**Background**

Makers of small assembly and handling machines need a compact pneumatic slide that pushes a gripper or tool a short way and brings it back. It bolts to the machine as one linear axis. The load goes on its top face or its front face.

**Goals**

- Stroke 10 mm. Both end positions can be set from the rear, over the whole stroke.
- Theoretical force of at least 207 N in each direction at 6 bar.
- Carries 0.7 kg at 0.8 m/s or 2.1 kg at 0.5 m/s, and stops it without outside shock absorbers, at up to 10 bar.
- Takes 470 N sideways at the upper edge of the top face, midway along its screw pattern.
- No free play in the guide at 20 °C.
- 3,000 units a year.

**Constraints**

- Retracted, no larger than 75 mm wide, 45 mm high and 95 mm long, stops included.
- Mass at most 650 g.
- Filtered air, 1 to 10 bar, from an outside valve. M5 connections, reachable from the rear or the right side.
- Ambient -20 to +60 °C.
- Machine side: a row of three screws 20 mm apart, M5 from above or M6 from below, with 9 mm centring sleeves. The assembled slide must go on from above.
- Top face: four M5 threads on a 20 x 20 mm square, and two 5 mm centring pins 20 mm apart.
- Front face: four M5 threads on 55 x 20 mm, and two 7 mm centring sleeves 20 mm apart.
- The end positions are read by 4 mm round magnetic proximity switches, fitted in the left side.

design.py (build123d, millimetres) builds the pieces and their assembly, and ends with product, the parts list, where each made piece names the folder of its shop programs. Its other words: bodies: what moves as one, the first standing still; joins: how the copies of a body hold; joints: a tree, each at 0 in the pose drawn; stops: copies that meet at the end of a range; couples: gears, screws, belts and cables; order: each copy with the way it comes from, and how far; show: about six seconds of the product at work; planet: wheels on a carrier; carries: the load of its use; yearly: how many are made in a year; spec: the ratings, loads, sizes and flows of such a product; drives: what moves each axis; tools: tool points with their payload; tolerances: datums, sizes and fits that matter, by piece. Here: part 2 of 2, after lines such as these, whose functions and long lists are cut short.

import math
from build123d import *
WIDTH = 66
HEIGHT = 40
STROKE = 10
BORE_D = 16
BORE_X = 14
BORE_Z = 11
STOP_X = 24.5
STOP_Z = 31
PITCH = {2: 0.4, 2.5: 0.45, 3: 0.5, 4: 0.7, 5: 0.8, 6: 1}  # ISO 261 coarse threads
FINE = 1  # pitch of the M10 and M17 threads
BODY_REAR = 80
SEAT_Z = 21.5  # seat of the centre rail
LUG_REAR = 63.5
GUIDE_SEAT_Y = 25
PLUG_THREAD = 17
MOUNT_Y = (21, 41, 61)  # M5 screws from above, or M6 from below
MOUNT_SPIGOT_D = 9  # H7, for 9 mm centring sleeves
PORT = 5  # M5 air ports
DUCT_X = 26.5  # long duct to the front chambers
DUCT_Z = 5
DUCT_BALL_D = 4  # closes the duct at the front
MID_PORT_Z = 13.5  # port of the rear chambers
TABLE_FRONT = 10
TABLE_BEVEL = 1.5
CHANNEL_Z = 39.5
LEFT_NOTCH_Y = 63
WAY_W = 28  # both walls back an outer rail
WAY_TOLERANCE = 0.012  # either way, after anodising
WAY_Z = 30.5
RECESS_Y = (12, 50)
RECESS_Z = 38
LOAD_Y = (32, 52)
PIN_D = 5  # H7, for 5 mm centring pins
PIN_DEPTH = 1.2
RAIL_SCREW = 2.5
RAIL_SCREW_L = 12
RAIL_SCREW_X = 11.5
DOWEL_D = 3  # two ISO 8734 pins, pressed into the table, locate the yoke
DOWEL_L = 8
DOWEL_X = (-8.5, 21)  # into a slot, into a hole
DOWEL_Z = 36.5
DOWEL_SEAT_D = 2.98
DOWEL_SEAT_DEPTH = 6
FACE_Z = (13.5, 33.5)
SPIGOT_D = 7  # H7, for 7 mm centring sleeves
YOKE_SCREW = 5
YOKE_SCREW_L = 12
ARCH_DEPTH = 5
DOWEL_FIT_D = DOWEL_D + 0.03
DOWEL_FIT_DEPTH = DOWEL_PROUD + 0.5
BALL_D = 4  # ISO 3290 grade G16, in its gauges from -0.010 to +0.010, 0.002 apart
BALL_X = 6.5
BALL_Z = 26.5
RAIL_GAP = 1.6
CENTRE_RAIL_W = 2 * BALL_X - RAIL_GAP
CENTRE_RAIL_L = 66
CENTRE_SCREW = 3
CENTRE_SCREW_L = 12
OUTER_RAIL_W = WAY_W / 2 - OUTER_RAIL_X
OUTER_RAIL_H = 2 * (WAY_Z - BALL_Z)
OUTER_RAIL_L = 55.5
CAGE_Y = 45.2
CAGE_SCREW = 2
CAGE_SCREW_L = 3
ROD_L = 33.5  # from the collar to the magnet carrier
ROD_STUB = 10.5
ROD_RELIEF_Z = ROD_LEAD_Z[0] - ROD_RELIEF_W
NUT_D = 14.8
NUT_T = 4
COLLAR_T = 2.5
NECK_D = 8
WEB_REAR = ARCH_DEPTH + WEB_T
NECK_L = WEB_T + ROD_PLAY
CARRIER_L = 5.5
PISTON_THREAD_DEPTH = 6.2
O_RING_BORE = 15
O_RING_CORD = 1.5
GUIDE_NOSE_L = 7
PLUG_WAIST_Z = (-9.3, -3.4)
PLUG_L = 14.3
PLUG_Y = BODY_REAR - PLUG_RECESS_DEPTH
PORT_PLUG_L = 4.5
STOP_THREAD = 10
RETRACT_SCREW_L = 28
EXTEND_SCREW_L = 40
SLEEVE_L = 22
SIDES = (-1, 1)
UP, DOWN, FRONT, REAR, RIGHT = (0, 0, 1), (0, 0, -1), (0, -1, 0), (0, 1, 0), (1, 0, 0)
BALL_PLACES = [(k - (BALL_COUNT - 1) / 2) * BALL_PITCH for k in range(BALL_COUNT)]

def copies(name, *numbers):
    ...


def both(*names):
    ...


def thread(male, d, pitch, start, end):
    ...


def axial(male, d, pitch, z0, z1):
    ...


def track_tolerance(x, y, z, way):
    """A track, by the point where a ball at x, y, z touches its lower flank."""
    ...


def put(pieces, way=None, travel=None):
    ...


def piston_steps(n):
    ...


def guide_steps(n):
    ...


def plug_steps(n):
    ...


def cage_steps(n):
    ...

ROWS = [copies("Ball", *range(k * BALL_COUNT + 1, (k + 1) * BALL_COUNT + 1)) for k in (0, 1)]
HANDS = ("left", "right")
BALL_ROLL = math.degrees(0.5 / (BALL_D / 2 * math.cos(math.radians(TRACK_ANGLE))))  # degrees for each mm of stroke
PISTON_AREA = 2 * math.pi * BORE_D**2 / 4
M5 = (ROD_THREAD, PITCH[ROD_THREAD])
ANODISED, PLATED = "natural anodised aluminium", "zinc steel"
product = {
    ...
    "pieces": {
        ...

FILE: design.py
        "Table": {"folder": "table", "material": "aluminium 6063-T6", "finish": ANODISED, "threads": [
            thread(False, STOP_THREAD, FINE, [-STOP_X, LEFT_NOTCH_Y, STOP_Z], [-STOP_X, RECESS_Y[1], STOP_Z])]},
        "Yoke": {"folder": "yoke", "material": "aluminium 6063-T6", "finish": ANODISED},
        "Centre rail": {"folder": "centre_rail", "material": "bearing steel 100Cr6", "finish": "ground steel"},
        "Outer rail": {"folder": "outer_rail", "material": "bearing steel 100Cr6", "finish": "ground steel"},
        "Cage": {"folder": "cage", "material": "acetal (POM)", "finish": "black plastic"},
        "Cage stop": {"folder": "cage_stop", "material": "stainless steel 304", "finish": "stainless steel"},
        "Piston rod": {"folder": "piston_rod", "material": "stainless steel 303", "finish": "stainless steel", "threads": [
            axial(True, *M5, -ROD_STUB, ROD_RELIEF_Z), axial(True, *M5, ROD_L + ROD_STUB, ROD_L - ROD_RELIEF_Z)]},
        "Coupling nut": {"folder": "coupling_nut", "material": "free-cutting steel 11SMnPb30", "finish": PLATED, "threads": [axial(False, *M5, 0, NUT_T)]},
        "Coupling collar": {"folder": "coupling_collar", "material": "free-cutting steel 11SMnPb30", "finish": PLATED, "threads": [axial(False, *M5, 0, NECK_L + COLLAR_T)]},
        "Magnet carrier": {"folder": "magnet_carrier", "material": "aluminium 6061-T6", "finish": "aluminium", "threads": [axial(False, *M5, 0, CARRIER_L)]},
        "Piston": {"folder": "piston", "material": "aluminium 6061-T6", "finish": "aluminium", "threads": [axial(False, *M5, 0, PISTON_THREAD_DEPTH)]},
        "Rod guide": {"folder": "rod_guide", "material": "aluminium 6061-T6", "finish": ANODISED},
        "Seal retainer": {"folder": "seal_retainer", "material": "aluminium 5052-H32", "finish": "aluminium"},
        "Rear plug": {"folder": "rear_plug", "material": "aluminium 6061-T6", "finish": ANODISED, "threads": [axial(True, PLUG_THREAD, FINE, -PLUG_L, PLUG_WAIST_Z[0])]},
        "Retract stop screw": {"folder": "retract_stop_screw", "material": "steel C45", "finish": PLATED, "threads": [axial(True, STOP_THREAD, FINE, 0, RETRACT_SCREW_L)]},
        "Extend stop screw": {"folder": "extend_stop_screw", "material": "steel C45", "finish": PLATED, "threads": [axial(True, STOP_THREAD, FINE, 0, EXTEND_SCREW_L)]},
        "Lock sleeve": {"folder": "lock_sleeve", "material": "cold-heading steel C10C", "finish": PLATED, "threads": [axial(False, STOP_THREAD, FINE, 0, SLEEVE_L)]},
        "Stop cup": {"folder": "stop_cup", "material": "stainless steel 420", "finish": "stainless steel"},
        "Buffer": {"folder": "buffer", "material": "TPU", "finish": "black rubber"},  # 64 Shore D
        "Yoke screw": {"bought": f"ISO4762 M{YOKE_SCREW}x{YOKE_SCREW_L}", "finish": PLATED},
        "Yoke dowel": {"bought": f"hardened dowel pin {DOWEL_D} m6 x {DOWEL_L}, steel, ISO 8734", "material": "hardened steel, 60 HRC", "finish": "ground steel", "grams": 0.44},
        "Centre rail screw": {"bought": f"ISO4762 M{CENTRE_SCREW}x{CENTRE_SCREW_L}", "finish": "blackened steel"},
        "Outer rail screw": {"bought": f"ISO4762 M{RAIL_SCREW}x{RAIL_SCREW_L}", "finish": PLATED},
        "Cage stop screw": {"bought": f"ISO7045 M{CAGE_SCREW}x{CAGE_SCREW_L}", "finish": PLATED},
        "Port plug": {"bought": "M5 blanking plug with low head and hexagon socket", "material": "steel", "finish": PLATED, "grams": 1.3,
                      "threads": [axial(True, PORT, PITCH[PORT], 0, -PORT_PLUG_L)]},
        "Port sealing washer": {"bought": "flat sealing washer for M5 ports, 5.1 x 7.8 x 0.5, soft aluminium", "material": "aluminium 1050", "finish": "aluminium", "grams": 0.04},
        "Ball": {"bought": f"BALL {BALL_D}", "material": "bearing steel 100Cr6, ISO 3290 grade G16, gauges -10 to +10 um"},
        "Duct ball": {"bought": f"BALL {DUCT_BALL_D}"},
        "O-ring": {"bought": f"ORING {O_RING_BORE}x{O_RING_CORD}", "material": "rubber NBR"},
        "Piston seal": {"bought": "double-acting pneumatic piston seal 16 x 10 x 2.5, NBR, 12 bar", "material": "rubber NBR", "finish": "black rubber", "grams": 0.3},
        "Rod seal": {"bought": "pneumatic rod seal with wiper 6 x 11 x 3.6, NBR, 12 bar", "material": "rubber NBR", "finish": "black rubber", "grams": 0.3},
        "Guide ring": {"bought": "split piston guide ring 16 x 13 x 3.8, acetal", "material": "acetal (POM)", "finish": "white plastic", "grams": 0.4},
        "Ring magnet": {"bought": "bonded ferrite ring magnet 15 x 10 x 4, magnetised along", "material": "bonded ferrite magnet", "finish": "dark grey plastic", "grams": 1.4},
        "Rod bush": {"bought": "wrapped composite bush 6 x 8 x 10", "material": "mild steel strip with sintered bronze and PTFE lining", "finish": "tin-plated steel", "grams": 1.65},
        "Circlip": {"bought": "bore circlip DIN 472 18 x 1, groove 19 x 1.1", "material": "spring steel", "finish": "blackened spring steel", "grams": 0.75},
    },
    "bodies": {
        "body": ["Body-1"],
        "carriage": ["Table-1", "Yoke-1", "Stop cup-2", "Buffer-2", "Extend stop screw-1", "Lock sleeve-1",
                     *copies("Outer rail screw", *range(1, 7)), *copies("Cage stop", 1, 2, 3, 4), *copies("Cage stop screw", 1, 2, 3, 4),
                     *both("Yoke screw", "Yoke dowel", "Outer rail", "Piston rod", "Coupling nut", "Coupling collar", "Magnet carrier", "Piston", "Ring magnet", "Guide ring", "Piston seal")],
        "left cage": ["Cage-1"],
        "right cage": ["Cage-2"],
        **{copy.lower(): [copy] for row in ROWS for copy in row},
    },
    "joins": [
        ["Stop cup-1", "Body-1", "press"], ["Stop cup-2", "Table-1", "press"], ["Duct ball-1", "Body-1", "press"],
        *[[copy, "Table-1", "press"] for copy in both("Yoke dowel")],
        *[[f"Buffer-{n}", f"Stop cup-{n}", "snap"] for n in (1, 2)],
        *[[f"Rod bush-{n}", f"Rod guide-{n}", "press"] for n in (1, 2)],
        *[[f"Circlip-{n}", "Body-1", "snap"] for n in (1, 2)],
        *[[f"{name}-{n}", f"Piston rod-{n}", "glue"] for name in ("Piston", "Coupling nut") for n in (1, 2)],
        *[[f"Cage stop screw-{n + k}", f"Outer rail-{n}", "glue"] for n in (1, 2) for k in (0, 2)],
        *[[copy, "Table-1", "glue"] for copy in both("Yoke screw")],
    ],
    "joints": [
        # From buffer to buffer. Each gives 0.3 to 0.5 more under 6 bar, and either stop screw can shorten the stroke to nothing
        {"name": "stroke", "type": "slide", "on": "body", "moves": "carriage", "at": [0, CAGE_Y, BALL_Z], "axis": FRONT, "range": [0, STROKE]},
        *[{"name": f"{name} cage travel", "type": "slide", "on": "body", "moves": f"{name} cage", "at": [s * BALL_X, CAGE_Y, BALL_Z], "axis": FRONT, "range": [0, STROKE / 2]}
          for name, s in zip(HANDS, SIDES)],
        *[{"name": f"{copy.lower()} roll", "type": "hinge", "on": f"{name} cage", "moves": copy.lower(), "at": [s * BALL_X, CAGE_Y + y, BALL_Z], "axis": [0, 0, -s]}
          for name, s, row in zip(HANDS, SIDES, ROWS) for copy, y in zip(row, BALL_PLACES)],
    ],
    "couples": [
        *[{"follows": f"{name} cage travel", "drive": "stroke", "ratio": 0.5, "between": [row[0], "Centre rail-1"], "friction": True, "planet": True} for name, row in zip(HANDS, ROWS)],
        *[{"follows": f"{copy.lower()} roll", "drive": "stroke", "ratio": BALL_ROLL, "between": [copy, rail], "friction": True, "planet": True}
          for row, rail in zip(ROWS, both("Outer rail")) for copy in row],
    ],
    "stops": [{"joint": "stroke", "at": 0, "between": ["Buffer-2", "Retract stop screw-1"]},
              {"joint": "stroke", "at": STROKE, "between": ["Extend stop screw-1", "Buffer-1"]}],
    # Extending, at 6 and 10 bar; the rods take a seventh off when it retracts
    "drives": [{"joint": "stroke", "by": ["Body-1", "Piston-1"], "rated": round(0.6 * PISTON_AREA), "peak": round(1.0 * PISTON_AREA), "speed": 800, "brake": False}],
    "tools": [{"on": "Yoke-1", "at": [0, 0, sum(FACE_Z) / 2], "payload_kg": 2.1}],  # at 0.5 m/s; 0.7 kg at full speed
    "carries": [{"on": ["Table-1"], "newtons": 470}],
    "order": [
        put(["Body-1"]),
        put(["Duct ball-1"], FRONT, 10),
        put(both("Port sealing washer"), RIGHT, 10),
        put(both("Port plug"), RIGHT, 10),
        put(["Stop cup-1"], REAR, 12),
        put(["Buffer-1"], REAR, 12),
        piston_steps(1), piston_steps(2), put(["@piston 1"], FRONT, 55), put(["@piston 2"], FRONT, 55),
        guide_steps(1), guide_steps(2), put(["@guide 1"], FRONT, 35), put(["@guide 2"], FRONT, 35),
        put(both("Circlip"), FRONT, 20),
        put(both("Coupling collar"), FRONT, 15),
        put(["Centre rail-1"], UP, 20),
        put(copies("Centre rail screw", 1, 2, 3), UP, 20),
        {"group": "table", "steps": [
            put(["Table-1"]), put(["Stop cup-2"], REAR, 40), put(["Buffer-2"], REAR, 40), put(both("Yoke dowel"), FRONT, 10),
            put(both("Outer rail"), DOWN, 12),  # spread against both walls while their screws are tightened
            put(copies("Outer rail screw", *range(1, 7)), UP, 18), put(both("Cage stop"), FRONT, 12), put(both("Cage stop screw"), FRONT, 15)]},
        put(["@table"], UP, 25),  # on two 0.5 feeler strips, which bring the tracks level and are drawn out once the cages are in
        cage_steps(1), cage_steps(2), put(["@cage 1"], REAR, 66), put(["@cage 2"], REAR, 66),
        put(copies("Cage stop", 3, 4), REAR, 10),
        put(copies("Cage stop screw", 3, 4), REAR, 12),
        put(["Yoke-1"], FRONT, 15),
        put(both("Yoke screw"), FRONT, 20),
        put(both("Coupling nut"), FRONT, 10),  # each rod is held by its piston's slot, through the open rear of its bore
        plug_steps(1), plug_steps(2), put(["@plug 1"], REAR, 20), put(["@plug 2"], REAR, 20),
        put(["Extend stop screw-1", "Retract stop screw-1"], REAR, 46),
        put(both("Lock sleeve"), REAR, 20),
    ],
    "tolerances": {
        "Body": {"general": "ISO 2768-mK", "datums": [[STOP_X, MOUNT_Y[1], 0], *[[MOUNT_SPIGOT_D / 2, y, 1] for y in MOUNT_Y[::2]]], "features": [
            *[{"at": [s * BORE_X, MOUNT_Y[1], BORE_Z], "d": BORE_D, "size": "H8", "ra": 0.4} for s in SIDES],
            *[{"at": [0, y, 1], "d": MOUNT_SPIGOT_D, "size": "H7", "position": 0.04} for y in MOUNT_Y],
            {"at": [0, sum(MOUNT_Y[1:]) / 2 - 5, SEAT_Z], "place": 0.02}]},
        "Table": {"general": "ISO 2768-mK", "datums": [[RAIL_SCREW_X, MOUNT_Y[1], WAY_Z], [WAY_W / 2, MOUNT_Y[1], BALL_Z], [0, TABLE_FRONT, RECESS_Z]], "features": [
            *[{"at": [0, y, CHANNEL_Z - PIN_DEPTH / 2], "d": PIN_D, "size": "H7", "position": 0.04} for y in LOAD_Y],
            *[{"at": [x, TABLE_FRONT + DOWEL_SEAT_DEPTH / 2, DOWEL_Z], "d": DOWEL_SEAT_D, "size": "H7", "position": 0.08} for x in DOWEL_X],
            {"at": [-WAY_W / 2, MOUNT_Y[1], BALL_Z], "place": WAY_TOLERANCE},
            {"at": [STOP_X, LOAD_Y[0], HEIGHT], "place": 0.03}]},
        "Centre rail": {"general": "ISO 2768-mK", "datums": [[CENTRE_RAIL_W / 3, CENTRE_RAIL_L / 2, 0], [CENTRE_RAIL_W / 2, CENTRE_RAIL_L / 2, 1]], "features": [
            track_tolerance(s * BALL_X, CENTRE_RAIL_L / 2, BALL_Z - SEAT_Z, -s) for s in SIDES]},
        "Outer rail": {"general": "ISO 2768-mK", "datums": [[OUTER_RAIL_W / 2, OUTER_RAIL_L / 4, OUTER_RAIL_H / 2], [OUTER_RAIL_W, OUTER_RAIL_L / 4, 0]],
                       "features": [track_tolerance(-RAIL_GAP / 2, OUTER_RAIL_L / 4, 0, 1)]},
        "Yoke": {"general": "ISO 2768-mK", "datums": [[BORE_X, ARCH_DEPTH, BORE_Z + NUT_D / 2]], "features": [
            {"at": [0, 1, FACE_Z[0]], "d": SPIGOT_D, "size": "H7"},
            {"at": [DOWEL_X[1], TABLE_FRONT - DOWEL_FIT_DEPTH / 2, DOWEL_Z], "d": DOWEL_FIT_D, "size": "H7", "position": 0.08},
            *[{"at": [s * BORE_X, WEB_REAR, BORE_Z + NECK_D / 2 + 1], "place": 0.02} for s in SIDES]]},
        "Coupling collar": {"general": "ISO 2768-mK", "datums": [[NECK_D / 2 - 0.5, 0, 0]], "features": [{"at": [NECK_D / 2 + 1, 0, NECK_L], "place": 0.02}]},
    },
    "show": [{"move": {"stroke": at}, "seconds": 1} for at in (STROKE, 0) * 3],
    "spec": {"size": [WIDTH, LUG_REAR + SLEEVE_L, HEIGHT], "grams": 570, "celsius": [-20, 60],
             "work": [{"drive": "stroke", "by": "fluid", "out": "stroke", "travel": STROKE, "newtons": 207, "rated": round(0.6 * PISTON_AREA)}],
             "loads": [{"in": "Body-1", "bar": 10}, {"on": "Table-1", "newtons": 470, "way": RIGHT, "at": [-WIDTH / 2, sum(LOAD_Y) / 2, HEIGHT - TABLE_BEVEL]}],
             "flows": [{"of": "air", "bar": 6, "in": [0, BODY_REAR - 1, MID_PORT_Z], "out": [-BORE_X, PLUG_Y - PLUG_L - 1, BORE_Z], "bore": 2},
                       {"of": "air", "bar": 6, "in": [DUCT_X, BODY_REAR - 1, DUCT_Z], "out": [-BORE_X, GUIDE_SEAT_Y + GUIDE_NOSE_L + 1, BORE_Z - 5], "bore": 2}],
             "mates": [["Body-1", "M5"], ["Table-1", "M5"], ["Yoke-1", "M5"]]},
}
